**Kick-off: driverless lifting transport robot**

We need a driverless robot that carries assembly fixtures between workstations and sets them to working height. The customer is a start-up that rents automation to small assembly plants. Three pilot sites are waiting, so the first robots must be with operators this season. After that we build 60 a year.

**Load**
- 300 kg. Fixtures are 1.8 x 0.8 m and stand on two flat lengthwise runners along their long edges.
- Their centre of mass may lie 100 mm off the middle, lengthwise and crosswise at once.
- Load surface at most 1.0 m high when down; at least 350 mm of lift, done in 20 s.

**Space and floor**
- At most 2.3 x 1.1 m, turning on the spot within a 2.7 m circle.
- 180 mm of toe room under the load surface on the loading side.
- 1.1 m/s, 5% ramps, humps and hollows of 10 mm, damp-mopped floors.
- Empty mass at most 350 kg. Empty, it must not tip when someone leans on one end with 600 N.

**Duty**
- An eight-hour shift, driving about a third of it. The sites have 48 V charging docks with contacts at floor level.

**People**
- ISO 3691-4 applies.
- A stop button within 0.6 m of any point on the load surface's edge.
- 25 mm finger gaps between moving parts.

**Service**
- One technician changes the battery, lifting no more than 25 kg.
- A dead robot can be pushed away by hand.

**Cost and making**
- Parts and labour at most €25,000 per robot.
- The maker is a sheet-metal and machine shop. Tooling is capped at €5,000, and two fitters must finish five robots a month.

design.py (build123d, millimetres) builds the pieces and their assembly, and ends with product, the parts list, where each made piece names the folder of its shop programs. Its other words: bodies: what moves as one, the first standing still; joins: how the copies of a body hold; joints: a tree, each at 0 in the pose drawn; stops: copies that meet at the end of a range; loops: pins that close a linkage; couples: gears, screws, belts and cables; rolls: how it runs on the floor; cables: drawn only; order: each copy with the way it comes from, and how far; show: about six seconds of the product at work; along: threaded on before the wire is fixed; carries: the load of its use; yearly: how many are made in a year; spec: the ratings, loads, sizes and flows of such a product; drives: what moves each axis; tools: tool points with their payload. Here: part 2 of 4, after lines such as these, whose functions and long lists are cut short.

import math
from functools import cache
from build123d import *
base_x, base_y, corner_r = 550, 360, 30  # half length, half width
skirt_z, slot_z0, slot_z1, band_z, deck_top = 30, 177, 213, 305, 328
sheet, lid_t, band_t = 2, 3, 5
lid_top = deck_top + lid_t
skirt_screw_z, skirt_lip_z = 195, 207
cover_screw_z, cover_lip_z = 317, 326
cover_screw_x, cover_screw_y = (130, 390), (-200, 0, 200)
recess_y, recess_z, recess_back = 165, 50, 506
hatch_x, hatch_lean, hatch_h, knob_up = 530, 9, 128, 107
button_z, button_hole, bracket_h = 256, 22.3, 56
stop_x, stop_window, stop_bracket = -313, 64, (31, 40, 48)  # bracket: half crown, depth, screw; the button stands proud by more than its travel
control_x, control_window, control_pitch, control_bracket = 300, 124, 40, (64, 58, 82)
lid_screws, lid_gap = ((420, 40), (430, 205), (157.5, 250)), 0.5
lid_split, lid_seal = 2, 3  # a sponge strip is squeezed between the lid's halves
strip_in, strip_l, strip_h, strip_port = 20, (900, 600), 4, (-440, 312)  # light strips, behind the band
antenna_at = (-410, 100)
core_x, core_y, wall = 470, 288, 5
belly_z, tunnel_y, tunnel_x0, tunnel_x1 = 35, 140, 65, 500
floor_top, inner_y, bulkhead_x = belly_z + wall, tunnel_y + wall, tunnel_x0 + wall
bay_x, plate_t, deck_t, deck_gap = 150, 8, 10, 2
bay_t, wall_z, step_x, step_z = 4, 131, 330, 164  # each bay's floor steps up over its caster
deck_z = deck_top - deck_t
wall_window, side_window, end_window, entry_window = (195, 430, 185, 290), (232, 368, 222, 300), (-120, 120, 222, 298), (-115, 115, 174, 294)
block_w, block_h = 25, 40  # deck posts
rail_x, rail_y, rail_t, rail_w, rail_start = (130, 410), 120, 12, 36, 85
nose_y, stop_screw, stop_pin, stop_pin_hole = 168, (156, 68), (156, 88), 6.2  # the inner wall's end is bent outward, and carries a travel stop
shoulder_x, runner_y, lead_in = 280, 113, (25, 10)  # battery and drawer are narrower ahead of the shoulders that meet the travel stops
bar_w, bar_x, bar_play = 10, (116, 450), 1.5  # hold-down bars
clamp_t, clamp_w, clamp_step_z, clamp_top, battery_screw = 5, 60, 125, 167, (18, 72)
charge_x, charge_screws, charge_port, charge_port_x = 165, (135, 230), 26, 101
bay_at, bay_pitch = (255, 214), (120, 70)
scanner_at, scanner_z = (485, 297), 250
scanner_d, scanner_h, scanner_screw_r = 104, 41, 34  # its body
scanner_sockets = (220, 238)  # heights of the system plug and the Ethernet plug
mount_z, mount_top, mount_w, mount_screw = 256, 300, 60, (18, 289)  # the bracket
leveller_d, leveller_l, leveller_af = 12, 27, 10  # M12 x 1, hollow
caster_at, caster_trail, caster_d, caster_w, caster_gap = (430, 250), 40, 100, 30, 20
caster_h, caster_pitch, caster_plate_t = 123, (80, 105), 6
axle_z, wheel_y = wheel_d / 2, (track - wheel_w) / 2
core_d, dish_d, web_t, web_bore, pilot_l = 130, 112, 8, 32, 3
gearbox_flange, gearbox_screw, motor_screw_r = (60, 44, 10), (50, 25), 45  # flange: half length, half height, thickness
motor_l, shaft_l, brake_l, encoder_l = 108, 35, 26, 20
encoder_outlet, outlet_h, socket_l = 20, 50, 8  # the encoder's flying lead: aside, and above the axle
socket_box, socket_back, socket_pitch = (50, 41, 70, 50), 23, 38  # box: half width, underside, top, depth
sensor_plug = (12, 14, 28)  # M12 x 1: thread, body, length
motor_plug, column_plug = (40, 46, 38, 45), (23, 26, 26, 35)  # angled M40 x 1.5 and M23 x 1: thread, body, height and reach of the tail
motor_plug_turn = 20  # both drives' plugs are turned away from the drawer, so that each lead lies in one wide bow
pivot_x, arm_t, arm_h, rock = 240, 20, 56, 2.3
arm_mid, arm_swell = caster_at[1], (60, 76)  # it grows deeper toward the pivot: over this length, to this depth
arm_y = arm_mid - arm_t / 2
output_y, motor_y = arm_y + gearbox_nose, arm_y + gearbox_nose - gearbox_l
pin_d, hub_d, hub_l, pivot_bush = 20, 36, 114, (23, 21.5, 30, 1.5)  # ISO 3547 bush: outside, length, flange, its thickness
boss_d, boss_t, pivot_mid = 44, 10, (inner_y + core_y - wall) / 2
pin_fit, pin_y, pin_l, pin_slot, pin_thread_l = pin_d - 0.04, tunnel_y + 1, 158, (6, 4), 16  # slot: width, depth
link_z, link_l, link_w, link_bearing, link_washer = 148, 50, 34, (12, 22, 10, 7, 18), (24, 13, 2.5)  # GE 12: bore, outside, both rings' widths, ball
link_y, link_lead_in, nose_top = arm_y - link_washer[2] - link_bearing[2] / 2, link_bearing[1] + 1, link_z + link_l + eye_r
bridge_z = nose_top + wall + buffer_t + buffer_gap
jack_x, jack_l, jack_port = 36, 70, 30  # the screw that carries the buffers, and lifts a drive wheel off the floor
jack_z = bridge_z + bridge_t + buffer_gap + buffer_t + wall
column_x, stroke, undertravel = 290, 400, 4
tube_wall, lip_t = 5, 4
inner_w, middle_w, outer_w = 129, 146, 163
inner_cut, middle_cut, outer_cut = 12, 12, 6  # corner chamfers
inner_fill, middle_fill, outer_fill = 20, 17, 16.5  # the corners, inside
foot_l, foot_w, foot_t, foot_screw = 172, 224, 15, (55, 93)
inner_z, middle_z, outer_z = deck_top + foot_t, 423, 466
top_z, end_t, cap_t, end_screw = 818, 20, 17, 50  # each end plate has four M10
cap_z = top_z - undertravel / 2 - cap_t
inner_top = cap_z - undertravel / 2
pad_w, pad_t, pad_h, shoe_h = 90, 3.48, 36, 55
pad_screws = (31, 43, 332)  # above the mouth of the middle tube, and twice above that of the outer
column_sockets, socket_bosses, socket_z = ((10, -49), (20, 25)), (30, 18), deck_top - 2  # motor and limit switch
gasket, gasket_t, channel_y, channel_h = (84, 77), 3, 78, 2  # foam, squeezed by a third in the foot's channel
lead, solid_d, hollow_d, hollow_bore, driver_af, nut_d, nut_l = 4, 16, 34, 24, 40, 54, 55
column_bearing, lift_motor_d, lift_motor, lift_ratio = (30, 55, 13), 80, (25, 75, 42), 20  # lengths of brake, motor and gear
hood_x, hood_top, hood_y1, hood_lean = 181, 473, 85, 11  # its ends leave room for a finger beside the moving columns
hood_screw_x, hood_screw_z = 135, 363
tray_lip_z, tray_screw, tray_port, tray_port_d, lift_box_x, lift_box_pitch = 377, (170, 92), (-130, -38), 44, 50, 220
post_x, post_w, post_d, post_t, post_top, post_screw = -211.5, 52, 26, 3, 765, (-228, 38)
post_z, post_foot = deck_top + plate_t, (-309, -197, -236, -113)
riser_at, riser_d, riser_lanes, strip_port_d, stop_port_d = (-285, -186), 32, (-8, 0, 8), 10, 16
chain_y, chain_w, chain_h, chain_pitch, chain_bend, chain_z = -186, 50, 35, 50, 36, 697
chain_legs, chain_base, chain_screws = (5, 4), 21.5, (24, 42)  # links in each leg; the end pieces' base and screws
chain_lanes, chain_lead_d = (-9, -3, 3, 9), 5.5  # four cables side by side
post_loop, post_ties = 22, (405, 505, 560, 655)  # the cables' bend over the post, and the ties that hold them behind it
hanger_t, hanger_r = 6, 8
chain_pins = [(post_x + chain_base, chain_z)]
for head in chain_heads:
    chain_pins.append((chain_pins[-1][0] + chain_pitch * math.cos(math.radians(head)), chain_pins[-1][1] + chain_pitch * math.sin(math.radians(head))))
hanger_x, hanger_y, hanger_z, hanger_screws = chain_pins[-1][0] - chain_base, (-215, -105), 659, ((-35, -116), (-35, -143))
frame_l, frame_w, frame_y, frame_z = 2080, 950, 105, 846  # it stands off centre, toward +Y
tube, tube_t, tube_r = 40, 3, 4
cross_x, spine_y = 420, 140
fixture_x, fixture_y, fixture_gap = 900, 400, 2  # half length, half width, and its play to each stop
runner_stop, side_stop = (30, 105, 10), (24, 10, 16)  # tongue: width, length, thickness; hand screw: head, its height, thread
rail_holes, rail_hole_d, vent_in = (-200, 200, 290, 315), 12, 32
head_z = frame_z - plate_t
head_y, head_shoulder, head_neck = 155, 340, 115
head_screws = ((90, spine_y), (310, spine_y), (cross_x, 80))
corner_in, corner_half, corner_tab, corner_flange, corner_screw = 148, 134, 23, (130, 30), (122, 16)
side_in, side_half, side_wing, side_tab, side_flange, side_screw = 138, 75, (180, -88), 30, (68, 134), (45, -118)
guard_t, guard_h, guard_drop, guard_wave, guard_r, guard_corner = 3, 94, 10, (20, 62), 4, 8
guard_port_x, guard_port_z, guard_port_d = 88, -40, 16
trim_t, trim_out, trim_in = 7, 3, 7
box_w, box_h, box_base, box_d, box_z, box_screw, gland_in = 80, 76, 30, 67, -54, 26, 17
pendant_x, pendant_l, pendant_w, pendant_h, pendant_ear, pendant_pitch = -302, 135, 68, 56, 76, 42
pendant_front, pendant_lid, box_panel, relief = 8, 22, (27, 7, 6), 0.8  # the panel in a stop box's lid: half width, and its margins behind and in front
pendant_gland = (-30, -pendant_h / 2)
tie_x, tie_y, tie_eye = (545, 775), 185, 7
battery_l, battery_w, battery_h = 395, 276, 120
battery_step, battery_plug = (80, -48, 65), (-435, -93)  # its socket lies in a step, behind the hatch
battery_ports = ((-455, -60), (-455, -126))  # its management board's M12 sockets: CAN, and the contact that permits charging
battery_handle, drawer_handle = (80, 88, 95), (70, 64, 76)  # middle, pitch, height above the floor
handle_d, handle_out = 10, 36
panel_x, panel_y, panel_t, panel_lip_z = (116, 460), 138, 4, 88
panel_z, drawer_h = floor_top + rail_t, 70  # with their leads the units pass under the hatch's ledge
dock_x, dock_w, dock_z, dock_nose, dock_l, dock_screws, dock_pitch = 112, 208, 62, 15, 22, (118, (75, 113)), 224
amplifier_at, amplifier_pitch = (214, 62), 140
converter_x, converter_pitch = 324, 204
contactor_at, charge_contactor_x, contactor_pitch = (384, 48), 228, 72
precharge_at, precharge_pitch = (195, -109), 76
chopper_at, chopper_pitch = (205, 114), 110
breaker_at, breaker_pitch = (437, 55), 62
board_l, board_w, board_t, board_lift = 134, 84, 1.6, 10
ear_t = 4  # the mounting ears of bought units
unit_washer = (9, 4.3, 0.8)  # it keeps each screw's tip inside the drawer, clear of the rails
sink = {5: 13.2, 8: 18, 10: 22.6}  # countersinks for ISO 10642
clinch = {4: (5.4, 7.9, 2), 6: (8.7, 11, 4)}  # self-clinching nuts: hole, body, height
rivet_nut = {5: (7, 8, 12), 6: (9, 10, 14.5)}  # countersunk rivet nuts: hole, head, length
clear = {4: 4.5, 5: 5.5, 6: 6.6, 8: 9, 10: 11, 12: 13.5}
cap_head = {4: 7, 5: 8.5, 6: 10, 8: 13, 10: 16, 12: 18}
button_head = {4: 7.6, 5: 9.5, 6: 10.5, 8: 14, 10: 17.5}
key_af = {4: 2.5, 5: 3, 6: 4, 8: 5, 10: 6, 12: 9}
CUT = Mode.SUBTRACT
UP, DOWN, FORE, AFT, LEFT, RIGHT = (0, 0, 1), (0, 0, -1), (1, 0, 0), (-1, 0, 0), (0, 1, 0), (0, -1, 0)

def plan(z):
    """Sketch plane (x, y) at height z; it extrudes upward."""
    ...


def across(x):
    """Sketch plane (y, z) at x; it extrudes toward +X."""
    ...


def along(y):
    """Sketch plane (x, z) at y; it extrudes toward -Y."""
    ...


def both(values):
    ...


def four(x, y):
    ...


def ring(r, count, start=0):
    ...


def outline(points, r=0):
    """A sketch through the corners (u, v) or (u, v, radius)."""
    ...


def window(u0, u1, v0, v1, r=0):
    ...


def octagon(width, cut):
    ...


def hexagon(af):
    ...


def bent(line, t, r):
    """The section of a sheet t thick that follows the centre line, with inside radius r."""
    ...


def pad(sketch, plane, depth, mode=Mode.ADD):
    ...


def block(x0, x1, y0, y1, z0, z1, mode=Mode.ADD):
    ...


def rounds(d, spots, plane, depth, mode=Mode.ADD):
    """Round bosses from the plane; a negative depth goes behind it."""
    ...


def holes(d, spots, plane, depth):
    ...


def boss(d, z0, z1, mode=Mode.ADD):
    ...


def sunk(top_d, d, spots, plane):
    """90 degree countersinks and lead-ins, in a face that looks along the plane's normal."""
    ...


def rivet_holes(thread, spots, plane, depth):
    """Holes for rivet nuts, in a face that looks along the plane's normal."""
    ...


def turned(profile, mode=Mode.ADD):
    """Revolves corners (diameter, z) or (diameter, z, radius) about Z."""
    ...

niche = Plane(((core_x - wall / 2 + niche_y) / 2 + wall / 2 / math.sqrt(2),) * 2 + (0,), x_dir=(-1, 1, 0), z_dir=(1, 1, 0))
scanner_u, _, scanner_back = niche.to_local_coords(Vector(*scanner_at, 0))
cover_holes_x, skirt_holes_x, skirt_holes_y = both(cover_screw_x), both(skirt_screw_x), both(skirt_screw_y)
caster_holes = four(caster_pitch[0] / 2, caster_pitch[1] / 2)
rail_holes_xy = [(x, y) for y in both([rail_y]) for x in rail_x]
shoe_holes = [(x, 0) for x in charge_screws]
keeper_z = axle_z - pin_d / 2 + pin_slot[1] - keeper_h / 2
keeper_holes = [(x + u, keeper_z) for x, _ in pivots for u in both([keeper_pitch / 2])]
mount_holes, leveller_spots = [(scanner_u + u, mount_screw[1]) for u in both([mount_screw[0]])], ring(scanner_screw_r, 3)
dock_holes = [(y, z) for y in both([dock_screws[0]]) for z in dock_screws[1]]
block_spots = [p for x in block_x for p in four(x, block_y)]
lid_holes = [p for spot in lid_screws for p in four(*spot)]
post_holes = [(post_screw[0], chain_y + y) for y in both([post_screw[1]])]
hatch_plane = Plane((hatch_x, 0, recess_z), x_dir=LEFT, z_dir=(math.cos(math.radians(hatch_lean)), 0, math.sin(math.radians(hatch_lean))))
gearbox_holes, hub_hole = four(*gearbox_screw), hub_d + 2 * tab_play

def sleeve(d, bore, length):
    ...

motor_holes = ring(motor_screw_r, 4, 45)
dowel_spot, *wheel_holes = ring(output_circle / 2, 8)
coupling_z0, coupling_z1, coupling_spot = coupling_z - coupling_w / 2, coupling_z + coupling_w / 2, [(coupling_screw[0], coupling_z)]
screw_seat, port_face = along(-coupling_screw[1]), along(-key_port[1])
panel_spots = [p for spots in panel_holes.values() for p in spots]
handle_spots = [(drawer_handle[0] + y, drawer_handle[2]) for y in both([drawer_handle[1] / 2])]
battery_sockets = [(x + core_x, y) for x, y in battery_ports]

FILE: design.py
def bow(pitch, plane):
    """A bow handle that stands on the plane's u axis and rises along its v."""
    top = handle_out - handle_d / 2
    pad(bent([(-pitch / 2, 0), (-pitch / 2, top), (pitch / 2, top), (pitch / 2, 0)], handle_d, 5), plane.offset(-handle_d / 2), handle_d)


def make_drawer_handle():
    with BuildPart() as part:
        bow(drawer_handle[1], along(0))
        holes(5, [(x, 0) for x in both([drawer_handle[1] / 2])], plan(0), 10)
    return part.part


def make_light_board():
    with BuildPart() as part:
        pad(window(-board_l / 2, board_l / 2, -board_w / 2, board_w / 2), plan(0), board_t)
        holes(4.3, four(bay_pitch[0] / 2, bay_pitch[1] / 2), plan(0), board_t)
    return part.part


def ears(spots):
    """The base of a bought unit, with a hole for M4 at each spot."""
    x, y = (max(abs(p[k]) for p in spots) + 7 for k in (0, 1))
    pad(window(-x, x, -y, y, 3), plan(0), ear_t)
    holes(clear[4], spots, plan(0), ear_t)


def make_battery():  # x = 0 at the hatch
    half = [(0, battery_w / 2, 6), (battery_l - lead_in[0], battery_w / 2, 6), (battery_l, battery_w / 2 - lead_in[1], 6)]
    middle, pitch, height = battery_handle
    with BuildPart() as part:
        pad(outline(half + [(x, -y, r) for x, y, r in half[::-1]]), plan(0), battery_h)
        for s in (-1, 1):
            block(0, core_x - shoulder_x, s * runner_y, s * battery_w, 0, 8, CUT)  # passes over the travel stop
            bow(pitch, Plane((0, s * middle, height - panel_z), x_dir=LEFT, z_dir=UP))
        pad(outline([(battery_l - 55, battery_h), (battery_l - 55, battery_h - 55, 10), (battery_l, battery_h - 55), (battery_l, battery_h - 20),
                     (battery_l - 20, battery_h - 20, 5), (battery_l - 20, battery_h)]), along(55), 110, CUT)  # grip for the second hand
        holes(6, [(y, battery_screw[1] - panel_z) for y in both([battery_screw[0]])], across(0), 12)
        (x, y), (length, edge, floor) = (battery_plug[0] + core_x, battery_plug[1]), battery_step
        block(0, length, -battery_w / 2, edge, floor, battery_h, CUT)
        block(x - 8.1, x + 8.1, y - 18.1, y + 18.1, floor - 20, floor, CUT)  # socket
        holes(sensor_plug[0], battery_sockets, plan(floor), -socket_l - 1)
        rounds(36, [(middle, battery_h - 27)], across(0), -8)  # capped socket for a hand-held charger
    return part.part


def make_battery_plug():
    with BuildPart() as part:
        block(-8, 8, -18, 18, -20, 0)
        pad(window(-10, 10, -20, 20, 3), plan(0), 26)
    return part.part


def make_drive_amplifier():
    top = drawer_h - 10
    with BuildPart() as part:
        ears([(x, 0) for x in both([amplifier_pitch / 2])])
        block(-62, 62, -28, 28, 0, top)
        for z in range(12, top - 5, 10):
            for s in (-1, 1):
                block(-62, 62, s * 20, s * 28, z, z + 5, CUT)  # cooling fins
        block(-58, 58, -14, 14, top, drawer_h)  # plugs
    return part.part


def make_converter():
    top = drawer_h - 10
    with BuildPart() as part:
        ears([(0, y) for y in both([converter_pitch / 2])])
        block(-30, 30, -94, 94, 0, top)
        for z in range(12, top - 5, 10):
            for s in (-1, 1):
                block(s * 22, s * 30, -94, 94, z, z + 5, CUT)  # cooling fins
        block(-14, 14, -92, 92, top, drawer_h)  # terminals
    return part.part


def make_precharge_unit():
    with BuildPart() as part:
        ears([(x, 0) for x in both([precharge_pitch / 2])])
        pad(window(-30, 30, -16, 16, 3), plan(0), drawer_h - 10)
    return part.part


def make_brake_chopper():
    top = drawer_h - 10
    with BuildPart() as part:
        ears([(x, 0) for x in both([chopper_pitch / 2])])
        block(-47, 47, -14, 14, 0, top)
        for z in range(12, top - 5, 10):
            block(-47, 47, 6, 14, z, z + 5, CUT)  # cooling fins
    return part.part


def make_dock_socket():  # the harness ends in it
    y, top = dock_w / 2, panel_z + panel_t + drawer_h
    with BuildPart() as part:
        pad(window(-y - 4, y + 4, dock_z, top, 4), across(bulkhead_x), dock_x - bulkhead_x)
        pad(window(-dock_screws[0] - 8, dock_screws[0] + 8, dock_z, top, 4), across(bulkhead_x), ear_t)
        pad(window(4 - y, y - 4, dock_z + 8, top - 8, 5), across(dock_x - dock_nose - 1), dock_nose + 1, CUT)
        holes(clear[5], dock_holes, across(bulkhead_x), ear_t)
    return part.part


def make_dock_plug():  # its insert floats, and its tapered nose finds the socket; z = 0 on the drawer
    y, low = dock_w / 2, dock_z - panel_z - panel_t
    with BuildPart() as part:
        ears([(0, v) for v in both([dock_pitch / 2])])
        block(0.5 - dock_l / 2, dock_l / 2, -y, y, 0, drawer_h)
        pad(window(5 - y, y - 5, low + 9, drawer_h - 9, 5), across(-dock_l / 2 - dock_nose), dock_nose + 0.5)
        chamfer(part.faces().sort_by(Axis.X)[0].edges(), 4)
    return part.part


def make_entry_plate(leads):  # each lead is pushed through a membrane that grips it; its inner lip is left off
    y0, y1, z0, z1 = entry_window
    with BuildPart() as part:
        pad(window(*entry_window, 8), across(tunnel_x0), wall)
        pad(window(y0 - 4, y1 + 4, z0 - 4, z1 + 4, 12), across(bulkhead_x), sheet)
        for y, z, d in leads:
            holes(d, [(y, z)], across(tunnel_x0), wall + sheet)
    return part.part


def make_contactor():
    with BuildPart() as part:
        ears([(0, y) for y in both([contactor_pitch / 2])])
        boss(54, 0, drawer_h - 10)
        rounds(16, [(0, y) for y in both([14])], plan(drawer_h - 10), 10)  # main terminals
    return part.part


def make_breaker():
    with BuildPart() as part:
        ears([(0, y) for y in both([breaker_pitch / 2])])
        block(-20, 16, -24, 24, 0, drawer_h)
        block(16, 25, -8, 8, 36, 46)  # toggle
    return part.part


def make_terminal_block():
    with BuildPart() as part:
        ears([(0, y) for y in both([breaker_pitch / 2])])
        block(-20, 20, -24, 24, 0, 40)
    return part.part


def make_bay_unit(height):
    x, y = bay_pitch[0] / 2, bay_pitch[1] / 2
    with BuildPart() as part:
        ears(four(x, y))
        pad(window(8 - x, x - 8, -y - 7, y + 7, 3), plan(0), height - 8)
        block(12 - x, x - 12, -y, y, height - 8, height)  # plugs
    return part.part


def make_charging_shoe():
    with BuildPart() as part:
        pad(window(-80, 80, -35, 35, 8), plan(-8), 8)
        for y in both([20]):
            pad(outline([(-52, -8), (-42, -13), (42, -13), (52, -8)]), along(y + 9), 18)  # sprung contacts
        holes(clear[5], [(x - charge_x, 0) for x in charge_screws], plan(0), -8)
    return part.part


def make_scanner_body():  # z = 0 on its base
    back = 3 - scanner_back
    with BuildPart() as part:
        boss(scanner_d, 0, scanner_h)
        block(back, 0, -26, 26, 0, scanner_h)
        holes(5, leveller_spots, plan(0), 10)
        holes(sensor_plug[0], [(0, scanner_z - z) for z in scanner_sockets], across(back), socket_l + 1)
    return part.part


def make_scanner_window():
    with BuildPart() as part:
        turned([(0, scanner_h), (84, scanner_h), (84, 46), (72, 48), (82, 75), (82, 80, 2), (0, 80)])
    return part.part


def make_scanner_bracket():  # x = 0 on the scanner's axis
    leg, (front, _), (rear, side), rim = wall / 2 - scanner_back, *leveller_spots[:2], 12
    half = [(front + rim, rim, 8), (rear + rim, side + rim, 8), (rear - rim, side + rim, 8), (rear - 2 * rim, mount_w / 2)]
    with BuildPart() as part:
        pad(outline(half + [(p[0], -p[1], *p[2:]) for p in half[::-1]]), plan(0), wall)
        pad(bent([(rear - 2 * rim, wall / 2), (leg, wall / 2), (leg, mount_top - mount_z)], wall, wall), along(mount_w / 2), mount_w)
        holes(leveller_d, leveller_spots, plan(0), wall)
        holes(clear[6], [(y, mount_screw[1] - mount_z) for y in both([mount_screw[0]])], across(-scanner_back), wall)
    return part.part


def make_levelling_screw():
    with BuildPart() as part:
        boss(leveller_d, 0, leveller_l - 6)
        pad(hexagon(leveller_af), plan(leveller_l - 6), 6)
        boss(clear[5], 0, leveller_l, CUT)
    return part.part


def make_stop_button():
    with BuildPart() as part:
        turned([(0, -14), (22, -14), (22, 0), (30, 0), (30, 16), (38, 18), (38, 34, 3), (20, 38, 20), (0, 38)])
    return part.part


def make_push_button():
    with BuildPart() as part:
        turned([(0, -14), (22, -14), (22, 0), (30, 0), (30, 11, 2), (24, 11), (24, 13, 1.5), (0, 13)])
    return part.part


def make_key_switch():
    with BuildPart() as part:
        turned([(0, -14), (22, -14), (22, 0), (30, 0), (30, 11, 2), (0, 11)])
        block(-1, 1, -5, 5, 5, 11, CUT)
    return part.part


def make_contact_block():
    with BuildPart() as part:
        boss(30, -30, 0)
        boss(22, -13, 0, CUT)
    return part.part


def make_star_knob():
    with BuildPart() as part:
        boss(14, 0, 10)
        pad(outline([p for pair in zip(ring(27, 5, 90), ring(11, 5, 126)) for p in pair], 4), plan(10), 10)
        boss(6, -12, 0)
    return part.part


def make_light_strip(length):
    with BuildPart() as part:
        block(-length / 2, length / 2, -6, 6, 0, strip_h)
    return part.part


def make_antenna():
    with BuildPart() as part:
        turned([(0, -12), (12, -12), (12, 0), (50, 0), (46, 12, 4), (0, 12)])
    return part.part


def make_grommet(d, grip):  # the second lip, which springs out behind the wall, is left off
    with BuildPart() as part:
        turned([(d - 5, -grip), (d, -grip), (d, 0), (d + 4, 0), (d + 4, 2, 1), (d - 5, 2, 1)])
    return part.part


def make_post_grommet():  # its membrane closes round the three cables
    grip = plate_t + deck_t
    with BuildPart() as part:
        add(make_grommet(riser_d, grip))
        boss(riser_d - 4, 0, 2)
        holes(chain_lead_d, [(0, y) for y in riser_lanes], plan(0), 2)
    return part.part


def make_blanking_plug(d, grip):  # its second lip is left off too
    with BuildPart() as part:
        turned([(0, 0), (d - 4, 0), (d - 4, -grip), (d, -grip), (d, 0), (d + 4, 0), (d + 4, 1.5, 1), (0, 1.5)])
    return part.part


# ---------------------------------------------------------------- columns
# Only the foot is made here. The supplier builds each column as a sealed unit, greases it for life and sets its glides free of play.
# Of its inside the main parts are drawn, plain: a gearmotor turns a hollow screw, which climbs out of one bronze nut and pushes a solid screw out of another
tube_faces = [Plane((0, 0, 0), x_dir=(-y, x, 0), z_dir=(x, y, 0)) for x, y in ((1, 0), (0, 1), (-1, 0), (0, -1))]
screw_face, end_holes = tube_faces[3], four(end_screw, end_screw)
cap_top, journal_z, nut_z = cap_z + cap_t, cap_z + 1, inner_top - nut_l
brake_z = inner_z + end_t
stator_z = brake_z + lift_motor[0]
gear_z = stator_z + lift_motor[1]
drive_tube_z = gear_z + lift_motor[2]


def make_foot_blank():
    with BuildPart() as part:
        pad(window(-foot_l / 2, foot_l / 2, -foot_w / 2, foot_w / 2, 6), plan(0), foot_t)
        for spot, d in zip(column_sockets, socket_bosses):
            holes(d + 2, [spot], plan(0), foot_t)
    return part.part


def make_column_foot():  # it stands on the two lands beside its gasket
    with BuildPart() as part:
        add(make_foot_blank())
        pad(window(-foot_l / 2, foot_l / 2, -channel_y, channel_y), plan(0), channel_h, CUT)
        holes(clear[10], four(*foot_screw) + end_holes, plan(0), foot_t)
        sunk(sink[10], clear[10], end_holes, Plane((0, 0, channel_h), x_dir=FORE, z_dir=DOWN))
    return part.part


def make_foot_gasket():  # it grips the column's two sockets, and closes the deck's opening; drawn at its free thickness
    with BuildPart() as part:
        pad(window(-gasket[0], gasket[0], -gasket[1], gasket[1], 6), plan(-gasket_t), gasket_t)
        for spot, d in zip(column_sockets, socket_bosses):
            holes(d - 1, [spot], plan(0), -gasket_t)
    return part.part


def column_tube(width, cut, fill, low, high, room):
    """A tube from low to high, hollow between the two heights of room."""
    pad(outline(octagon(width, cut)), plan(low), high - low)
    pad(outline(octagon(width - 2 * tube_wall, fill)), plan(room[0]), room[1] - room[0], CUT)


def make_inner_tube():
    with BuildPart() as part:
        column_tube(inner_w, inner_cut, inner_fill, inner_z, inner_top, (brake_z, inner_top - end_t))
        boss(nut_d, inner_top - end_t, inner_top, CUT)
        boss(nut_d + 16, inner_top - 10, inner_top, CUT)
        holes(10, end_holes, plan(inner_z), end_t - 2)
        for spot, d, plug in zip(column_sockets, socket_bosses, (column_plug, sensor_plug)):
            rounds(d, [spot], plan(socket_z), inner_z - socket_z)
            holes(plug[0], [spot], plan(socket_z), socket_l + 1)
    return part.part


def make_middle_tube():
    with BuildPart() as part:
        column_tube(middle_w, middle_cut, middle_fill, middle_z, cap_top, (middle_z, cap_z))
        boss(column_bearing[1], cap_z, journal_z + column_bearing[2], CUT)
        boss(column_bearing[1] - 6, cap_z, cap_top, CUT)
        holes(10, [(0, middle_z + pad_screws[0])], screw_face.offset(middle_w / 2), -tube_wall)
    return part.part


def make_outer_tube():
    with BuildPart() as part:
        column_tube(outer_w, outer_cut, outer_fill, outer_z, top_z, (outer_z, top_z))
        holes(10, [(0, outer_z + z) for z in pad_screws[1:]], screw_face.offset(outer_w / 2), -tube_wall)
    return part.part


def make_top_plate():
    with BuildPart() as part:
        pad(outline(octagon(outer_w, outer_cut)), plan(top_z), end_t)
        holes(10, end_holes, plan(top_z), end_t)
        boss(solid_d, top_z, top_z + end_t - 4, CUT)
    return part.part


def make_lip(width, cut, inside):  # the wiper at a tube's mouth
    with BuildPart() as part:
        pad(outline(octagon(width, cut)), plan(-lip_t), lip_t)
        pad(outline(octagon(inside + 1, inner_cut + 0.3)), plan(-lip_t), lip_t, CUT)
    return part.part


def make_pad(height):
    with BuildPart() as part:
        pad(window(-pad_w / 2, pad_w / 2, 0, height, 3), plan(0), pad_t)
    return part.part


def make_spindle_nut():  # with its back-up nut
    with BuildPart() as part:
        boss(nut_d, nut_z, inner_top)
        boss(nut_d + 16, inner_top - 10, inner_top - 1)
        boss(hollow_d + 0.1, nut_z, inner_top, CUT)
    return part.part


def make_upper_nut():  # with its back-up nut
    return sleeve(hollow_bore, solid_d + 0.1, nut_l)


def make_hollow_screw():
    driver = nut_z - stroke / 2
    with BuildPart() as part:
        boss(hollow_d, driver, journal_z)
        boss(column_bearing[0], journal_z, cap_top - 1)
        pad(hexagon(driver_af), plan(driver - 25), 25)
        boss(hollow_bore, driver - 25, cap_top, CUT)
    return part.part


def make_solid_screw():
    collar = cap_top - 1 - nut_l - stroke / 2
    with BuildPart() as part:
        boss(solid_d, collar, top_z + end_t - 4)
        boss(hollow_bore - 1, collar - 10, collar)
    return part.part


def make_drive_tube():
    with BuildPart() as part:
        boss(nut_d - 2, drive_tube_z + 1, nut_z - 1)
        pad(hexagon(driver_af + 0.2), plan(drive_tube_z), nut_z - drive_tube_z, CUT)
    return part.part


def make_lift_gear_case():
    with BuildPart() as part:
        boss(lift_motor_d, gear_z, drive_tube_z)
        boss(56, gear_z, drive_tube_z - 8, CUT)
        boss(nut_d - 6, gear_z, drive_tube_z, CUT)
    return part.part


def make_lift_gear_output():
    with BuildPart() as part:
        boss(55.9, gear_z + 0.1, drive_tube_z - 8.1)
        boss(nut_d - 6.1, gear_z + 0.1, drive_tube_z + 1)
        pad(hexagon(driver_af + 0.2), plan(drive_tube_z), 8)
        boss(10.4, gear_z, gear_z + 21, CUT)
    return part.part


def make_lift_stator():
    with BuildPart() as part:
        boss(lift_motor_d, stator_z, gear_z)
        boss(50, stator_z + 8, gear_z - 8, CUT)
        boss(10.1, stator_z, gear_z, CUT)
    return part.part


def make_lift_rotor():  # with its sun pinion
    with BuildPart() as part:
        boss(10, brake_z + 4, gear_z + 20)
        boss(49, stator_z + 8.2, gear_z - 8.2)
    return part.part


def make_lift_brake():  # with the Hall encoder under the same cap
    with BuildPart() as part:
        boss(lift_motor_d, brake_z, stator_z)
        boss(10.4, brake_z + 3, stator_z, CUT)
    return part.part


def make_limit_switch():
    with BuildPart() as part:
        block(tube_wall - inner_w / 2, -nut_d / 2 - 12, -12, 12, inner_top - end_t - 30, inner_top - end_t)
    return part.part


# ---------------------------------------------------------------- between the columns
hood_slope = math.tan(math.radians(hood_lean))


def hood_side(z, inward=0):
    """Half the housing's width at height z, so far inside its outer face."""
    return hood_y1 + (hood_top - z) * hood_slope - inward / math.cos(math.radians(hood_lean))


hood_faces = [Plane((0, s * hood_side(hood_screw_z), hood_screw_z), x_dir=FORE, z_dir=(0, s, hood_slope)) for s in (-1, 1)]
hood_holes, lift_box_holes = [(x, 0) for x in both([hood_screw_x])], [(lift_box_x + x, 0) for x in both([lift_box_pitch / 2])]


def make_housing():
    low, top = lid_top + 1, hood_top - sheet / 2
    half = [(hood_side(top, sheet / 2), top), (hood_side(low, sheet / 2), low)]
    with BuildPart() as part:
        pad(bent([(-y, z) for y, z in half[::-1]] + half, sheet, sheet), across(-hood_x), 2 * hood_x)
        for face in hood_faces:
            holes(clear[4], hood_holes, face, -sheet)
    return part.part


def make_housing_tray():
    low, end, top, inset = deck_top + sheet / 2, hood_x - sheet / 2, hood_top - sheet - 0.5, sheet + 0.5
    root, base, lip_x = deck_top + 2 * sheet, 102, hood_x - 8
    with BuildPart() as part:
        pad(bent([(-end, root + 6), (-end, low), (end, low), (end, root + 6)], sheet, sheet), along(base), 2 * base)
        half = [(hood_side(root, inset), root), (hood_side(top, inset), top, sheet)]
        for x in (-hood_x, hood_x - sheet):
            pad(outline(half + [(-p[0], *p[1:]) for p in half[::-1]]), across(x), sheet)
        half = [(hood_side(low, 1.5 * sheet), low), (hood_side(tray_lip_z, 1.5 * sheet), tray_lip_z)]
        pad(bent([(-y, z) for y, z in half[::-1]] + half, sheet, sheet), across(-lip_x), 2 * lip_x)
        for face in hood_faces:
            holes(clinch[4][0], hood_holes, face, -2 * sheet)
        holes(clear[5], four(*tray_screw), plan(deck_top), sheet)
        holes(4, lift_box_holes, plan(deck_top), sheet)
        holes(tray_port_d, [tray_port], plan(deck_top), sheet)
    return part.part


def make_lift_controller():
    with BuildPart() as part:
        ears([(x, 0) for x in both([lift_box_pitch / 2])])
        pad(window(-102, 102, -60, 60, 6), plan(0), 80)
        block(-110, -102, tray_port[1] - 16, tray_port[1] + 18, 30, 70)  # plugs
    return part.part


def make_chain_post():  # its face for the chain is at x = 0
    y, web = (post_w - post_t) / 2, -post_t / 2
    with BuildPart() as part:
        pad(bent([(-post_d, -y), (web, -y), (web, y), (-post_d, y)], post_t, post_t), plan(0), post_top - post_z)
        holes(clear[5], [(0, chain_z + z - post_z) for z in chain_screws], across(0), -post_t)
    return part.part


def make_post_foot():
    with BuildPart() as part:
        pad(window(*post_foot, 6), plan(0), plate_t)
        holes(clear[6], post_holes, plan(0), plate_t)
        holes(riser_d, [riser_at], plan(0), plate_t)
    return part.part

def make_post_tie():  # the cables run along X
    eye, half = 2 * post_loop - chain_base - post_t, chain_lanes[-1] + tie_eye / 2
    with BuildPart() as part:
        block(-9, 9, -12, 12, 0, 2.5)
        block(-2.5, 2.5, -5, 5, 0, eye)
        for grown, mode in ((1.5, Mode.ADD), (0, CUT)):
            pad(window(-half - grown, half + grown, eye - tie_eye / 2 - grown, eye + tie_eye / 2 + grown, tie_eye / 2 + grown), across(-2.5), 5, mode)
    return part.part


def make_chain_hanger():  # its face for the chain is at x = 0, the head plate at z = 0
    web, (y0, y1) = -hanger_t / 2, hanger_y
    with BuildPart() as part:
        pad(window(y0, y1, hanger_z - head_z, -hanger_t - hanger_r - 4, 5), across(-hanger_t), hanger_t)
        pad(bent([(web, -30), (web, web), (40, web)], hanger_t, hanger_r), along(y1), y1 + head_y)
        holes(clear[6], [(x - hanger_x, y) for x, y in hanger_screws], plan(0), -hanger_t)
        holes(clear[5], [(chain_y, chain_pins[-1][1] + z - head_z) for z in chain_screws], across(0), -hanger_t)
    return part.part


def chain_cheeks(x0, x1, eye, pin):
    """Side plates from x0 to x1, with an eye at x0 and a pin at x1 where asked."""
    h, w, lap = chain_h / 2, chain_w / 2, 9
    a, b = x0 + lap * eye, x1 - lap * pin
    for s in (-1, 1):
        block(a, b, s * (w - 6), s * w, -h, h)
        holes(chain_h + 1, [(x, 0) for x, there in ((x0, eye), (x1, pin)) if there], along(s * (w - 3) + 3), 6)
        if eye:
            pad(outline([(x0 - h, -h, h), (x0 + 20, -h), (x0 + 20, h), (x0 - h, h, h)]), along(s * (w - 1.5) + 1.5), 3)
            holes(8.2, [(x0, 0)], along(s * (w - 1.5) + 1.5), 3)
        if pin:
            pad(outline([(x1 - 20, -h), (x1 + h, -h, h), (x1 + h, h, h), (x1 - 20, h)]), along(s * (w - 4.6) + 1.4), 2.8)
            rounds(8, [(x1, 0)], along(s * (w - 3) + 3), 6)


def make_chain_link():
    with BuildPart() as part:
        chain_cheeks(0, chain_pitch, True, True)
        for s in (-1, 1):
            block(chain_pitch / 2 - 10, chain_pitch / 2 + 10, 3 - chain_w / 2, chain_w / 2 - 3, s * (chain_h / 2 - 3), s * chain_h / 2)
    return part.part


def make_chain_end(way):
    """way -1: the fixed end, with pins, on the outside of the bend; 1: the moving end, with eyes, on the inside."""
    with BuildPart() as part:
        chain_cheeks(*sorted((0, way * chain_pitch)), way > 0, way < 0)
        block(way * 18.5, way * chain_pitch, -chain_w / 2, chain_w / 2, way * (chain_base - 8), way * chain_base)
        holes(5, [(way * x, 0) for x in chain_screws], plan(way * chain_base), -way * 8)
        for y in chain_lanes:  # comb: each cable is tied to a tooth
            block(way * (chain_pitch - 4), way * chain_pitch, y - 2, y + 2, way * 3, way * chain_base)
    return part.part


# ---------------------------------------------------------------- load frame
# Tubes lie along X about their own axis; +Y is the outer side of a rail.
rail_mid = (frame_w - tube) / 2
side_stop_y = fixture_y + fixture_gap + side_stop[0] / 2
side_stops = [(x, frame_y + y) for x, y in four(cross_x, side_stop_y)]
runner_stops = [(x, frame_y + y) for x, y in four(fixture_x + fixture_gap + runner_stop[0] / 2, rail_mid + tube / 4 - runner_stop[1] / 2)]
corner_along, corner_off = (corner_in + corner_screw[1] + corner_screw[0]) / math.sqrt(2), (corner_in + corner_screw[1] - corner_screw[0]) / math.sqrt(2)
tube_bottom = plan(-tube / 2)
tube_underside = Plane(tube_bottom.origin, x_dir=FORE, z_dir=DOWN)  # its v runs toward -Y


def box_tube(length, mitred=False):
    h = tube / 2
    pad(window(-h, h, -h, h, tube_r), across(-length / 2), length)
    pad(window(tube_t - h, h - tube_t, tube_t - h, h - tube_t, tube_r - tube_t), across(-length / 2), length, CUT)
    if mitred:
        for s in (-1, 1):
            pad(outline([(s * (length / 2 + 1), h + 1), (s * (length / 2 - tube - 1), -h - 1), (s * (length / 2 + 1), -h - 1)]), tube_bottom, tube, CUT)
        rivet_holes(5, [(x, corner_off - h) for x in both([length / 2 - corner_along])], tube_underside, tube_t)


def long_rail(more):
    box_tube(frame_l, True)
    holes(rail_hole_d, [(-x, 0) for x in rail_holes], along(tube / 2), tube_t)
    rivet_holes(5, [(x, side_in + side_screw[1] - tube / 2) for x in both([side_screw[0]])] + more, tube_underside, tube_t)


def make_near_rail():
    with BuildPart() as part:
        long_rail([])
    return part.part


def make_far_rail():
    with BuildPart() as part:
        long_rail([(pendant_x + x, 0) for x in both([pendant_ear])])
    return part.part


def make_end_rail():
    with BuildPart() as part:
        box_tube(frame_w, True)
        holes(rail_hole_d, [(x, 0) for x in [0] + both([frame_w / 2 - vent_in])], tube_bottom, tube_t)
    return part.part


def make_cross_tube():  # its X is the frame's Y
    with BuildPart() as part:
        box_tube(frame_w - 2 * tube)
        rivet_holes(6, [(y - frame_y, 0) for y in both([head_screws[2][1]])], tube_underside, tube_t)
        rivet_holes(6, [(y, 0) for y in both([side_stop_y])], plan(tube / 2), tube_t)  # for the side stops
    return part.part


def make_spine_tube():
    with BuildPart() as part:
        box_tube(2 * cross_x - tube)
        rivet_holes(6, [(x, 0) for x in both([x for x, _ in head_screws[:2]])], tube_underside, tube_t)
    return part.part


def make_runner_stop():  # it lies on a long rail, and reaches in behind a runner's end
    x, y, t = runner_stop
    with BuildPart() as part:
        pad(window(-x / 2, x / 2, -y / 2, y / 2, x / 3), plan(0), t)
    return part.part


def make_side_stop():  # a hand screw: on the loading side it comes out to let a fixture past
    d, h, length = side_stop
    with BuildPart() as part:
        turned([(0, h), (d - 2, h), (d, h - 1), (d, 0)] + shank(6, length))
    return part.part


head_holes = [p for spot in head_screws for p in four(*spot)]


def make_head_plate():
    end = cross_x + tube / 2
    half = [(head_shoulder, -head_y), (head_shoulder + 20, -head_neck), (end, -head_neck), (end, head_neck), (head_shoulder + 20, head_neck), (head_shoulder, head_y)]
    with BuildPart() as part:
        pad(outline(half + [(-x, -y) for x, y in half], 8), plan(0), plate_t)
        holes(clear[6], head_holes, plan(0), plate_t)
        holes(clear[10], [(x - column_x, y) for x, y in end_holes], plan(0), plate_t)
        for x, y in end_holes:  # slotted, so that the columns don't bind
            pad(window(column_x + x - 8, column_x + x + 8, y - clear[10] / 2, y + clear[10] / 2, clear[10] / 2), plan(0), plate_t, CUT)
        holes(6, hanger_screws, plan(0), plate_t)
    return part.part


# A guard hangs from z = 0, with its stop box on the face y = 0, toward -Y.
guard_mid, guard_top = guard_t / 2, -guard_t - guard_r
corner_line = [(corner_half, guard_mid), (corner_half + corner_tab, guard_mid + corner_tab)]
side_line = [(side_half, guard_mid), side_wing, (side_wing[0] + side_tab, side_wing[1])]
guard_ports = [(x, guard_port_z) for x in both([guard_port_x])]


def whole(half):
    return [(-x, y) for x, y in half[::-1]] + half


def tab_planes(half, t):
    """A plane on each end tab, with u = 0 at its free edge and positive beyond it; extruding by t covers a sheet of that thickness."""
    for s in (-1, 1):
        a, b = (Vector(s * x, y) for x, y in half[-2:])
        way = (b - a).normalized()
        yield Plane(b, x_dir=way, z_dir=way.cross(Vector(UP))).offset(-t / 2)


def wave(lift, r):
    """The lower edge, where it dips under the stop box."""
    z, shift = lift - guard_h, lift * math.tan(math.atan2(guard_drop, guard_wave[1] - guard_wave[0]) / 2)
    half = [(guard_wave[0] - shift, z - guard_drop, r - lift), (guard_wave[1] - shift, z, r + lift), (guard_wave[1] + 9, z)]
    return [(-p[0], *p[1:]) for p in half[::-1]] + half


def guard(half):
    pad(bent(whole(half), guard_t, guard_r), plan(-guard_h), guard_h + guard_top)
    edge = wave(0, 60)
    pad(outline(edge + [(edge[-1][0], -guard_h / 2), (edge[0][0], -guard_h / 2)]), along(guard_t), guard_t)
    for plane in tab_planes(half, guard_t):
        pad(outline([(-guard_corner - 1, -guard_h - 1), (1, -guard_h - 1), (1, guard_corner + 1 - guard_h), (0, guard_corner + 1 - guard_h), (0, -guard_h, guard_corner), (-guard_corner - 1, -guard_h)]), plane, guard_t, CUT)
    holes(clear[4], [(x, box_z) for x in both([box_screw])], along(guard_t), guard_t)


def make_corner_guard():
    with BuildPart() as part:
        guard(corner_line)
        pad(bent([(guard_mid, -20), (guard_mid, -guard_mid), (corner_flange[1], -guard_mid)], guard_t, guard_r), across(-corner_flange[0]), 2 * corner_flange[0])
        holes(clear[5], [(x, corner_screw[1]) for x in both([corner_screw[0]])], plan(0), -guard_t)
        holes(guard_port_d, guard_ports, along(guard_t), guard_t)
    return part.part


def make_side_guard():
    with BuildPart() as part:
        guard(side_line)
        pad(bent([(guard_mid, -20), (guard_mid, -guard_mid), (-side_flange[1], -guard_mid)], guard_t, guard_r), across(-side_flange[0]), 2 * side_flange[0])
        holes(clear[5], [(x, side_screw[1]) for x in both([side_screw[0]])], plan(0), -guard_t)
    return part.part


def make_trim(half, carried):
    """Edge trim, pushed on round the guard's ends and lower edge."""
    low, high, out = -guard_h - trim_out, trim_in - guard_h, guard_corner + trim_out
    face = along((guard_t + trim_t) / 2)
    with BuildPart() as part:
        pad(bent(whole(half), trim_t, guard_r - (trim_t - guard_t) / 2), plan(low), high - low)
        pad(window(-guard_wave[1] - 9, guard_wave[1] + 9, low, high), face, trim_t, CUT)
        pad(outline(wave(-trim_out, 60) + wave(trim_in, 60)[::-1]), face, trim_t)
        for plane in tab_planes(half, trim_t):
            pad(window(-20, 1, low, high), plane, trim_t, CUT)
            pad(outline([(-20, low), (trim_out, low, out), (trim_out, guard_top), (-trim_in, guard_top), (-trim_in, high, 3), (-20, high)]), plane, trim_t)
        add(carried, mode=CUT)
    return part.part


def box_lobes(mode):
    for x in (-box_w / 2, box_w / 2 - 6):
        rounds(46, [(0, gland_in + 2)], across(x), 6, mode)


def make_stop_box_base():
    with BuildPart() as part:
        pad(window(-box_w / 2, box_w / 2, -box_h / 2, box_h / 2, 7), plan(0), box_base)
        box_lobes(Mode.ADD)
        block(-box_w, box_w, -box_h, box_h, -10, 0, CUT)
        for s in (-1, 1):
            holes(16, [(0, gland_in)], across(s * box_w / 2), -s * 10)
        holes(4, [(x, 0) for x in both([box_screw])], plan(0), 10)
    return part.part


def make_stop_box_lid():
    screws = four(box_w / 2 - 8, box_h / 2 - 8)
    with BuildPart() as part:
        pad(window(-box_w / 2, box_w / 2, -box_h / 2, box_h / 2, 7), plan(box_base), box_d - box_base)
        fillet(part.edges().group_by(Axis.Z)[-1], 3)
        box_lobes(CUT)
        holes(7, screws, plan(box_d), -4)
        rounds(5.5, screws, plan(box_d - 4), 2)  # the lid's screws
        pad(window(-box_panel[0], box_panel[0], box_base + box_panel[1], box_d - box_panel[2], 2), along(relief - box_h / 2), relief, CUT)  # a sunk panel underneath
    return part.part


def make_mushroom():
    with BuildPart() as part:
        turned([(0, 0), (29, 0), (29, 8), (25, 9), (25, 17), (34, 19), (38, 36, 3), (20, 40, 20), (0, 40)])
    return part.part


def make_pendant():  # it hangs from z = 0, with its face toward +Y
    half, joint_y = pendant_l / 2, pendant_front - pendant_lid
    with BuildPart() as part:
        pad(window(-half, half, pendant_front - pendant_w, pendant_front, 4), plan(-pendant_h), pendant_h)
        pad(window(-half, half, -pendant_h, 0) - window(relief - half, half - relief, relief - pendant_h, -relief), along(joint_y), relief, CUT)  # the lid's seam
        holes(7, [(x, joint_y / 2) for x in both([pendant_pitch])], plan(-pendant_h), 2)
        rounds(5.5, [(x, joint_y / 2) for x in both([pendant_pitch])], plan(2 - pendant_h), -1.5)  # its two screws
        pad(window(-pendant_ear - 8, pendant_ear + 8, -12, pendant_front, 3), plan(-ear_t), ear_t)
        holes(clear[5], [(x, 0) for x in both([pendant_ear])], plan(0), -ear_t)
        holes(16, [pendant_gland], across(-pendant_l / 2), 10)
    return part.part


def make_pendant_button():
    with BuildPart() as part:
        turned([(0, 0), (28, 0), (28, 6, 1.5), (22, 6), (22, 8, 1), (0, 8)])
    return part.part


def make_pendant_selector():
    with BuildPart() as part:
        turned([(0, 0), (28, 0), (28, 6, 1.5), (0, 6)])
        pad(window(-3, 3, -11, 11, 2), plan(6), 10)
    return part.part


def make_cable_tie():  # the cable runs along X
    with BuildPart() as part:
        block(-9, 9, -7, 7, 0, 2.5)
        rounds(tie_eye + 3, [(0, tie_eye)], across(-2.5), 5)
        holes(tie_eye, [(0, tie_eye)], across(-2.5), 5)
    return part.part


# ---------------------------------------------------------------- standard parts
def shank(d, length):
    return [(d, 0), (d, 0.1 * d - length), (0.8 * d, -length), (0, -length)]


@cache
def make_cap_screw(d, length):  # ISO 4762
    with BuildPart() as part:
        turned([(0, d), (cap_head[d] * 0.9, d), (cap_head[d], 0.9 * d), (cap_head[d], 0)] + shank(d, length))
        pad(hexagon(key_af[d] + 1), plan(d / 2), d, CUT)
    return part.part


@cache
def make_button_screw(d, length):  # ISO 7380
    k = 0.55 * d
    with BuildPart() as part:
        turned([(0, k), (0.78 * d, k), (1.45 * d, 0.72 * k), (button_head[d], 0.15 * k), (button_head[d], 0)] + shank(d, length))
        pad(hexagon(key_af[d]), plan(0.35 * k), k, CUT)
    return part.part


@cache
def make_sunk_screw(d, length):  # ISO 10642
    with BuildPart() as part:
        turned([(0, 0), (2.24 * d, 0), (d, -0.62 * d)] + shank(d, length)[1:])
        pad(hexagon(key_af[d]), plan(-0.44 * d), d, CUT)
    return part.part


def make_set_screw(d, length):  # ISO 4026
    with BuildPart() as part:
        turned([(0, 0), (d, 0), (d, 0.6 - length), (d - 1.2, -length), (0, -length)])
        pad(hexagon(d / 2), plan(-2), 2, CUT)
    return part.part


def make_hex_bolt(d, length, af, k):  # ISO 4017
    with BuildPart() as part:
        pad(hexagon(af), plan(0), k)
        boss(d, -length, 0)
    return part.part


def make_nut(d, af, h):
    with BuildPart() as part:
        pad(hexagon(af), plan(0), h)
        boss(d, 0, h, CUT)
    return part.part


def make_clinch_nut(d):
    hole, body, h = clinch[d]
    with BuildPart() as part:
        turned([(d, -0.9), (hole, -0.9), (hole, 0), (body, 0), (body, h), (d, h)])
    return part.part


def make_rivet_nut(d):  # drawn without the bulge that setting raises behind the tube's wall
    hole, head, length = rivet_nut[d]
    step = d + 0.5 - length
    with BuildPart() as part:
        turned([(d + 0.6, 0), (head, 0), (hole, (hole - head) / 2), (hole, -length), (d, -length), (d, step), (d + 0.6, step)])
    return part.part


def make_stud(d, length):
    with BuildPart() as part:
        boss(d, 0, length)
    return part.part


def make_dowel(d, length):  # ISO 2338
    with BuildPart() as part:
        turned([(0, 0), (0.8 * d, 0), (d, 0.1 * d), (d, length - 0.1 * d), (0.8 * d, length), (0, length)])
    return part.part


def make_inner_ring(bearing):
    d, outside, width = bearing
    return sleeve(d + 0.32 * (outside - d), d, width)


def make_outer_ring(bearing):
    d, outside, width = bearing
    return sleeve(outside, d + 0.32 * (outside - d) + 0.6, width)


def make_gland():  # M16 x 1.5
    with BuildPart() as part:
        pad(hexagon(19), plan(0), 3.5)
        turned([(6, -8), (16, -8), (16, 0), (15.2, 0), (15.2, 5.5), (21.2, 5.5), (21.2, 19), (15.2, 25), (6, 25)])
        boss(6, -8, 25, CUT)
    return part.part


# ---------------------------------------------------------------- places
def on(plane, spots=((0, 0),), height=0):
    """Places on a plane, with their Z along its normal."""
    return [plane.location * Pos(u, v, height) for u, v in spots]


def under(plane, spots=((0, 0),), height=0):
    """Places on a plane, with their Z against its normal."""
    return [p * Rot(180, 0, 0) for p in on(plane, spots, height)]


def within(frames, places):
    return [frame * place for frame in frames for place in places]


def on_axle(y):
    return Plane((0, y, axle_z), x_dir=AFT, z_dir=LEFT)


def on_wall(x):
    return Plane((x, core_y, button_z), x_dir=AFT, z_dir=LEFT)


twice = [Pos(0, 0, 0), Rot(0, 0, 180)]  # +Y side or +X end first
columns = [Pos(-column_x, 0, 0), Pos(column_x, 0, 0) * Rot(0, 0, 180)]
casters = [Pos(x, y, 0) for x, y in four(*caster_at)]
pivot_spots, link_spots = [(x, 0) for x in both([pivot_x])], [(0, link_z - axle_z + z) for z in (0, link_l)]  # on the axle's planes; the drive arm's comes first
jack_spot, bush_y = [(-jack_x, arm_mid)], [pivot_mid + y for y in both([hub_l / 2])]
gearboxes = within(twice, on(on_axle(arm_y)))
bays = four(*bay_at)
mounts = within(twice, [Pos(*scanner_at, 0) * Rot(0, 0, 45)])
scanners = within(mounts, under(plan(scanner_z)))
stop_panels, control_panel = within(twice, on(on_wall(stop_x))), on(on_wall(control_x))
controls = [(-control_pitch, 0), (0, 0), (control_pitch, 0)]
socket_top, socket_y = axle_z + socket_box[2], motor_y - socket_back
frame_mid, frame_top = frame_z + tube / 2, frame_z + tube
corner_guards = [Pos(x, frame_y + y, frame_z) * Rot(0, 0, 135 + 90 * k) * Pos(0, corner_in, 0) for k, (x, y) in enumerate(four(frame_l / 2, frame_w / 2))]
side_guards = [Pos(0, frame_y, frame_z) * turn * Pos(0, side_in - frame_w / 2, 0) for turn in twice]
guards = corner_guards + side_guards
stop_boxes = within(guards, on(along(0), [(0, box_z)]))
pendant = Pos(pendant_x, frame_y + rail_mid, frame_z)
pendant_face = Plane((0, pendant_front, -pendant_h / 2), x_dir=AFT, z_dir=LEFT)
inside_y, inside_x = frame_w / 2 - tube, frame_l / 2 - tube
cross_ties = (-60, 200, 440)
deck_sink, rail_sink, foot_sink = ((sink[d] - 2.24 * d) / 2 for d in (8, 5, 10))
panel_top = panel_z + panel_t
corner_spots, side_spots, pendant_spots = ([(x, y) for x in both([u])] for u, y in (corner_screw, side_screw, (pendant_ear, 0)))
battery_spots = [(y, battery_screw[1]) for y in both([battery_screw[0]])]
stop_screws, stop_pins = ([(y, z) for y in both([spot[0]]) for z in spot[1:]] for spot in (stop_screw, stop_pin))

at = {
    "Inner wall": twice, "Side wall": twice, "End wall": twice, "Tunnel floor": twice, "Stop bridge": within(twice, [Pos(0, 0, bridge_z)]),
    "Bay wall": within(twice, [Pos(s * (bay_x + wall / 2), 0, 0) for s in (1, -1)]),
    "Bay floor": within(twice, [Pos(0, pivot_mid, 0) * turn for turn in twice]),
    "Pivot boss": within(twice, on(on_axle(inner_y), pivot_spots) + under(on_axle(core_y - wall), pivot_spots)),
    "Hold-down bar": [turn * Pos(0, y, z + bar_play + bar_w / 2) for turn, z in zip(twice, (panel_top, panel_z + battery_h)) for y in both([tunnel_y - bar_w / 2])],
    "Deck post": on(plan(deck_z - block_h), block_spots), "Deck": on(plan(deck_z)), "Deck screw": on(plan(deck_top - deck_sink), block_spots),
    "Caster plate": casters, "Caster fork": casters, "Caster wheels": within(casters, on(along(0), [(caster_trail, caster_d / 2)])),
    "Caster screw": within(casters, under(plan(caster_h - caster_plate_t), caster_holes)),
    # rockers
    **{name: within(twice, [Pos(0, arm_mid, 0) * turn]) for name, turn in zip(("Drive arm", "Idler arm"), twice)},
    "Caster pad": within(twice, [Pos(0, arm_mid, 0) * turn * Pos(caster_at[0], 0, caster_h) for turn in twice]), "Rocker hub": within(twice, on(on_axle(pivot_mid), pivot_spots)),
    "Pivot bush": within(twice, [p for spot in pivot_spots for p in under(on_axle(bush_y[0]), [spot]) + on(on_axle(bush_y[1]), [spot])]),
    "Pivot pin": within(twice, on(on_axle(pin_y), pivot_spots)), "Pin keeper": within(twice, on(on_axle(core_y), [(x, keeper_z - axle_z) for x, _ in pivot_spots])),
    "Keeper screw": within(twice, under(along(core_y + wall), keeper_holes)),
    "Rocker link": within(twice, on(on_axle(link_y), link_spots[:1])), **{name: within(twice, on(on_axle(link_y), link_spots)) for name in ("Link ball", "Link race")},
    "Link washer": within(twice, under(on_axle(arm_y), link_spots)), "Link screw": within(twice, under(on_axle(link_y - link_bearing[2] / 2), link_spots)),
    **{name: within(twice, on(plan(nose_top + z), jack_spot) + under(plan(jack_z - z), jack_spot)) for name, z in (("Buffer washer", 0), ("Buffer", wall))},
    "Jack screw": within(twice, on(plan(jack_z), jack_spot)), "Lid plug": within(twice, on(plan(lid_top), jack_spot)),
    # drive units
    **{name: gearboxes for name in ("Gearbox case", "Gearbox output", "Gearbox input")},
    "Wheel core": within(twice, on(on_axle(wheel_y))), "Tyre": within(twice, on(on_axle(wheel_y))),
    "Wheel pin": within(twice, on(on_axle(output_y), [dowel_spot])), "Wheel screw": within(twice, on(on_axle(output_y + web_t), wheel_holes)),
    "Gearbox screw": within(twice, under(on_axle(arm_y - gearbox_flange[2]), gearbox_holes)), "Motor screw": within(twice, under(on_axle(motor_y - 10), motor_holes)),
    **{name: within(gearboxes, on(face, coupling_spot)) for name, face in (("Coupling screw", screw_seat), ("Gearbox plug", port_face))},
    **{name: within(twice, on(on_axle(motor_y))) for name in ("Drive stator", "Drive rotor", "Socket box")},
    "Drive brake": within(twice, on(on_axle(motor_y - motor_l - brake_l))), "Drive encoder": within(twice, on(on_axle(motor_y - motor_l - brake_l - encoder_l))),
    "Motor plug": [side * Pos(0, socket_y, socket_top) * Rot(0, 0, turn) for side, turn in zip(twice, both([motor_plug_turn]))],
    "Sensor plug": within(twice, on(plan(socket_top), [(x, socket_y) for x in both([socket_pitch])])),
    # electrics
    "Slide rail": within(twice, on(plan(floor_top), [(0, y) for y in both([rail_y])])), "Rail screw": within(twice, on(plan(panel_z - rail_sink), rail_holes_xy)),
    "Travel stop": within(twice, [Pos(tunnel_x1 + wall / 2, 0, 0) * turn for turn in twice[::-1]]),
    "Stop pin": within(twice, on(across(tunnel_x1 - wall), stop_pins)), "Stop screw": within(twice, on(across(tunnel_x1 + wall), stop_screws)),
    "Dock socket": twice[:1], "Dock screw": on(across(bulkhead_x + ear_t), dock_holes), "Dock plug": [Pos(dock_x + dock_l / 2, 0, panel_top)], "Precharge unit": [Pos(*precharge_at, panel_top)],
    "Brake chopper": [Pos(*chopper_at, panel_top)], "Battery data plug": on(plan(panel_z + battery_step[2]), battery_ports),
    "Drawer handle": on(across(core_x), [drawer_handle[::2]]), "Handle screw": under(across(core_x - panel_t), handle_spots),
    "Drawer entry plate": twice[:1], "Battery entry plate": twice[1:],
    "Battery": [Pos(-core_x, 0, panel_z)], "Battery plug": [Pos(*battery_plug, panel_z + battery_step[2])],
    "Hatch bracket": twice, "Retaining screw": within(twice, on(across(core_x + clamp_t), battery_spots)),
    "Electrical plate": on(plan(panel_z)), "Plate nut": under(across(core_x - panel_t), battery_spots), "Knob nut": within(twice, under(hatch_plane, [(0, knob_up)], -clamp_t)),
    "Drive amplifier": on(plan(panel_top), [(amplifier_at[0], s * amplifier_at[1]) for s in (1, -1)]), "Converter": [Pos(converter_x, 0, panel_top)],
    "Contactor": on(plan(panel_top), [(contactor_at[0], y) for y in both([contactor_at[1]])]) + [Pos(charge_contactor_x, 0, panel_top) * Rot(0, 0, 90)],
    "Breaker": [Pos(breaker_at[0], -breaker_at[1], panel_top)], "Terminal block": [Pos(*breaker_at, panel_top)],
    "Unit washer": on(plan(panel_top + ear_t), panel_spots), "Unit screw": on(plan(panel_top + ear_t + unit_washer[2]), panel_spots),
    "Safety controller": on(plan(wall_z), bays[:1]), "Vehicle computer": on(plan(wall_z), bays[1:2]), "Network switch": on(plan(wall_z), bays[2:3]),
    "Bay screw": within(on(plan(wall_z + ear_t), bays[:3]), on(plan(0), four(bay_pitch[0] / 2, bay_pitch[1] / 2))),
    "Light board": on(plan(wall_z + board_lift), bays[3:]),
    **{name: within(on(plan(z), bays[3:]), on(plan(0), four(bay_pitch[0] / 2, bay_pitch[1] / 2))) for name, z in (("Board spacer", wall_z), ("Board screw", wall_z + board_lift + board_t))},
    "Charging shoe": [Pos(charge_x, 0, belly_z)], "Shoe screw": under(plan(belly_z - 8), shoe_holes),
    "Scanner body": scanners, "Scanner window": scanners, "Scanner plug": within(twice, under(niche, [(scanner_u, z) for z in scanner_sockets], 3)),
    "Scanner bracket": within(mounts, on(plan(mount_z))), "Mount screw": within(twice, on(niche, mount_holes, wall)),
    **{name: within(mounts, on(plan(z), leveller_spots)) for name, z in (("Levelling screw", scanner_z), ("Levelling nut", mount_z + wall), ("Scanner screw", scanner_z + leveller_l))},
    "Stop bracket": stop_panels, "Control bracket": control_panel, "Stop button": within(stop_panels, [Pos(0, 0, stop_bracket[1])]),
    **{name: within(control_panel, on(plan(control_bracket[1]), [spot])) for name, spot in zip(("Reset button", "Start button", "Key switch"), controls)},
    "Contact block": within(stop_panels, [Pos(0, 0, stop_bracket[1] - sheet)]) + within(control_panel, on(plan(control_bracket[1] - sheet), controls)),
    "Bracket screw": within(stop_panels, on(plan(sheet), [(u, 0) for u in both([stop_bracket[2]])])) + within(control_panel, on(plan(sheet), [(u, 0) for u in both([control_bracket[2]])])),
    # covers
    "Side skirt": twice, "End skirt": twice, "Skirt ledge": twice, "End cover": twice, "Control cover": twice[:1], "Side cover": twice[1:],
    "Hatch sill": within(twice, on(plan(recess_z - sheet))), "Scanner shelf": within(twice, on(plan(slot_z1))), "Cover shelf": within(twice, on(plan(band_z - sheet))),
    "Skirt screw": within(twice, under(along(core_y + sheet), [(x, skirt_screw_z) for x in skirt_holes_x]) + on(across(core_x + sheet), [(y, skirt_screw_z) for y in skirt_holes_y])),
    "Cover screw": within(twice, under(along(core_y + sheet), [(x, cover_screw_z) for x in cover_holes_x]) + on(across(core_x + sheet), [(y, cover_screw_z) for y in cover_screw_y])),
    "Hatch": within(twice, on(hatch_plane)), "Star knob": within(twice, on(hatch_plane, [(0, knob_up)], sheet)),
    "Far lid": on(plan(deck_top)), "Near lid": on(plan(deck_top)), "Lid screw": on(plan(lid_top), lid_holes), "Light band": within(twice, on(plan(band_z + lid_gap))),
    "Lid seal": within([Pos(0, (lid_split - lid_seal) / 2, deck_top)], twice),
    "Side light strip": within(twice, [Pos(0, base_y - strip_in, band_z)]), "End light strip": within(twice, [Pos(base_x - strip_in, 0, band_z) * Rot(0, 0, 90)]),
    "Antenna": [Pos(*antenna_at, lid_top)], "Antenna nut": [Pos(*antenna_at, deck_top - 6)], "Post grommet": [Pos(*riser_at, post_z)], "Floor grommet": [Pos(charge_port_x, 0, floor_top)],
    "Floor plug": [Pos(-charge_port_x, 0, floor_top)], "Tray grommet": [Pos(*tray_port, deck_top + sheet)],
    "Strip grommet": within(twice[1:], under(along(core_y), [strip_port])), "Stop grommet": stop_panels,
    # columns
    **{name: columns for name in ("Inner tube", "Middle tube", "Outer tube", "Top plate", "Spindle nut", "Hollow screw", "Solid screw", "Drive tube",
                                  "Lift gear case", "Lift gear output", "Lift stator", "Lift rotor", "Lift brake", "Limit switch")},
    **{name: within(columns, on(plan(z))) for name, z in (("Column foot", deck_top), ("Foot gasket", deck_top + channel_h), ("Middle lip", middle_z), ("Outer lip", outer_z), ("Upper nut", cap_top - 1 - nut_l),
                                                          ("Cap bearing inner", journal_z), ("Cap bearing outer", journal_z))},
    "Upper pad": within(columns, [p for w, z in ((inner_w, inner_top), (middle_w, cap_top)) for face in tube_faces for p in on(face, [(0, z - pad_h)], w / 2)]),
    "Lower pad": within(columns, [p for w, z in ((middle_w, middle_z), (outer_w, outer_z)) for face in tube_faces for p in on(face, [(0, z)], w / 2 - tube_wall - pad_t)]),
    "Pad screw": within(columns, on(screw_face, [(0, middle_z + pad_screws[0])], middle_w / 2) + on(screw_face, [(0, outer_z + z) for z in pad_screws[1:]], outer_w / 2)),
    "Column plug": within(columns, [Pos(*column_sockets[0], socket_z) * Rot(0, 0, -90) * Rot(180, 0, 0)]), "Limit plug": within(columns, under(plan(socket_z), column_sockets[1:])),
    "Foot bolt": within(columns, on(plan(inner_z), four(*foot_screw))), "Foot screw": within(columns, under(plan(deck_top + channel_h + foot_sink), end_holes)),
    "Head washer": within(columns, on(plan(frame_z), end_holes)), "Head bolt": within(columns, on(plan(frame_z + 2), end_holes)),
    # between the columns
    "Housing": twice[:1], "Housing tray": twice[:1], "Tray screw": on(plan(deck_top + sheet), four(*tray_screw)), "Housing screw": [p for face in hood_faces for p in on(face, hood_holes)],
    "Lift controller": [Pos(lift_box_x, 0, deck_top + sheet)], "Controller stud": on(plan(deck_top), lift_box_holes), "Controller nut": on(plan(deck_top + sheet + ear_t), lift_box_holes),
    "Tray nut": [p for face in hood_faces for p in under(face, hood_holes, -2 * sheet)],
    "Post foot": on(plan(deck_top)), "Chain post": [Pos(post_x, chain_y, post_z)], "Post screw": on(plan(post_z), post_holes),
    "Post tie": [Pos(post_x - post_t, chain_y, z) * Rot(0, -90, 0) for z in post_ties],
    "Chain hanger": [Pos(hanger_x, 0, head_z)], "Hanger screw": under(plan(head_z - hanger_t), hanger_screws),
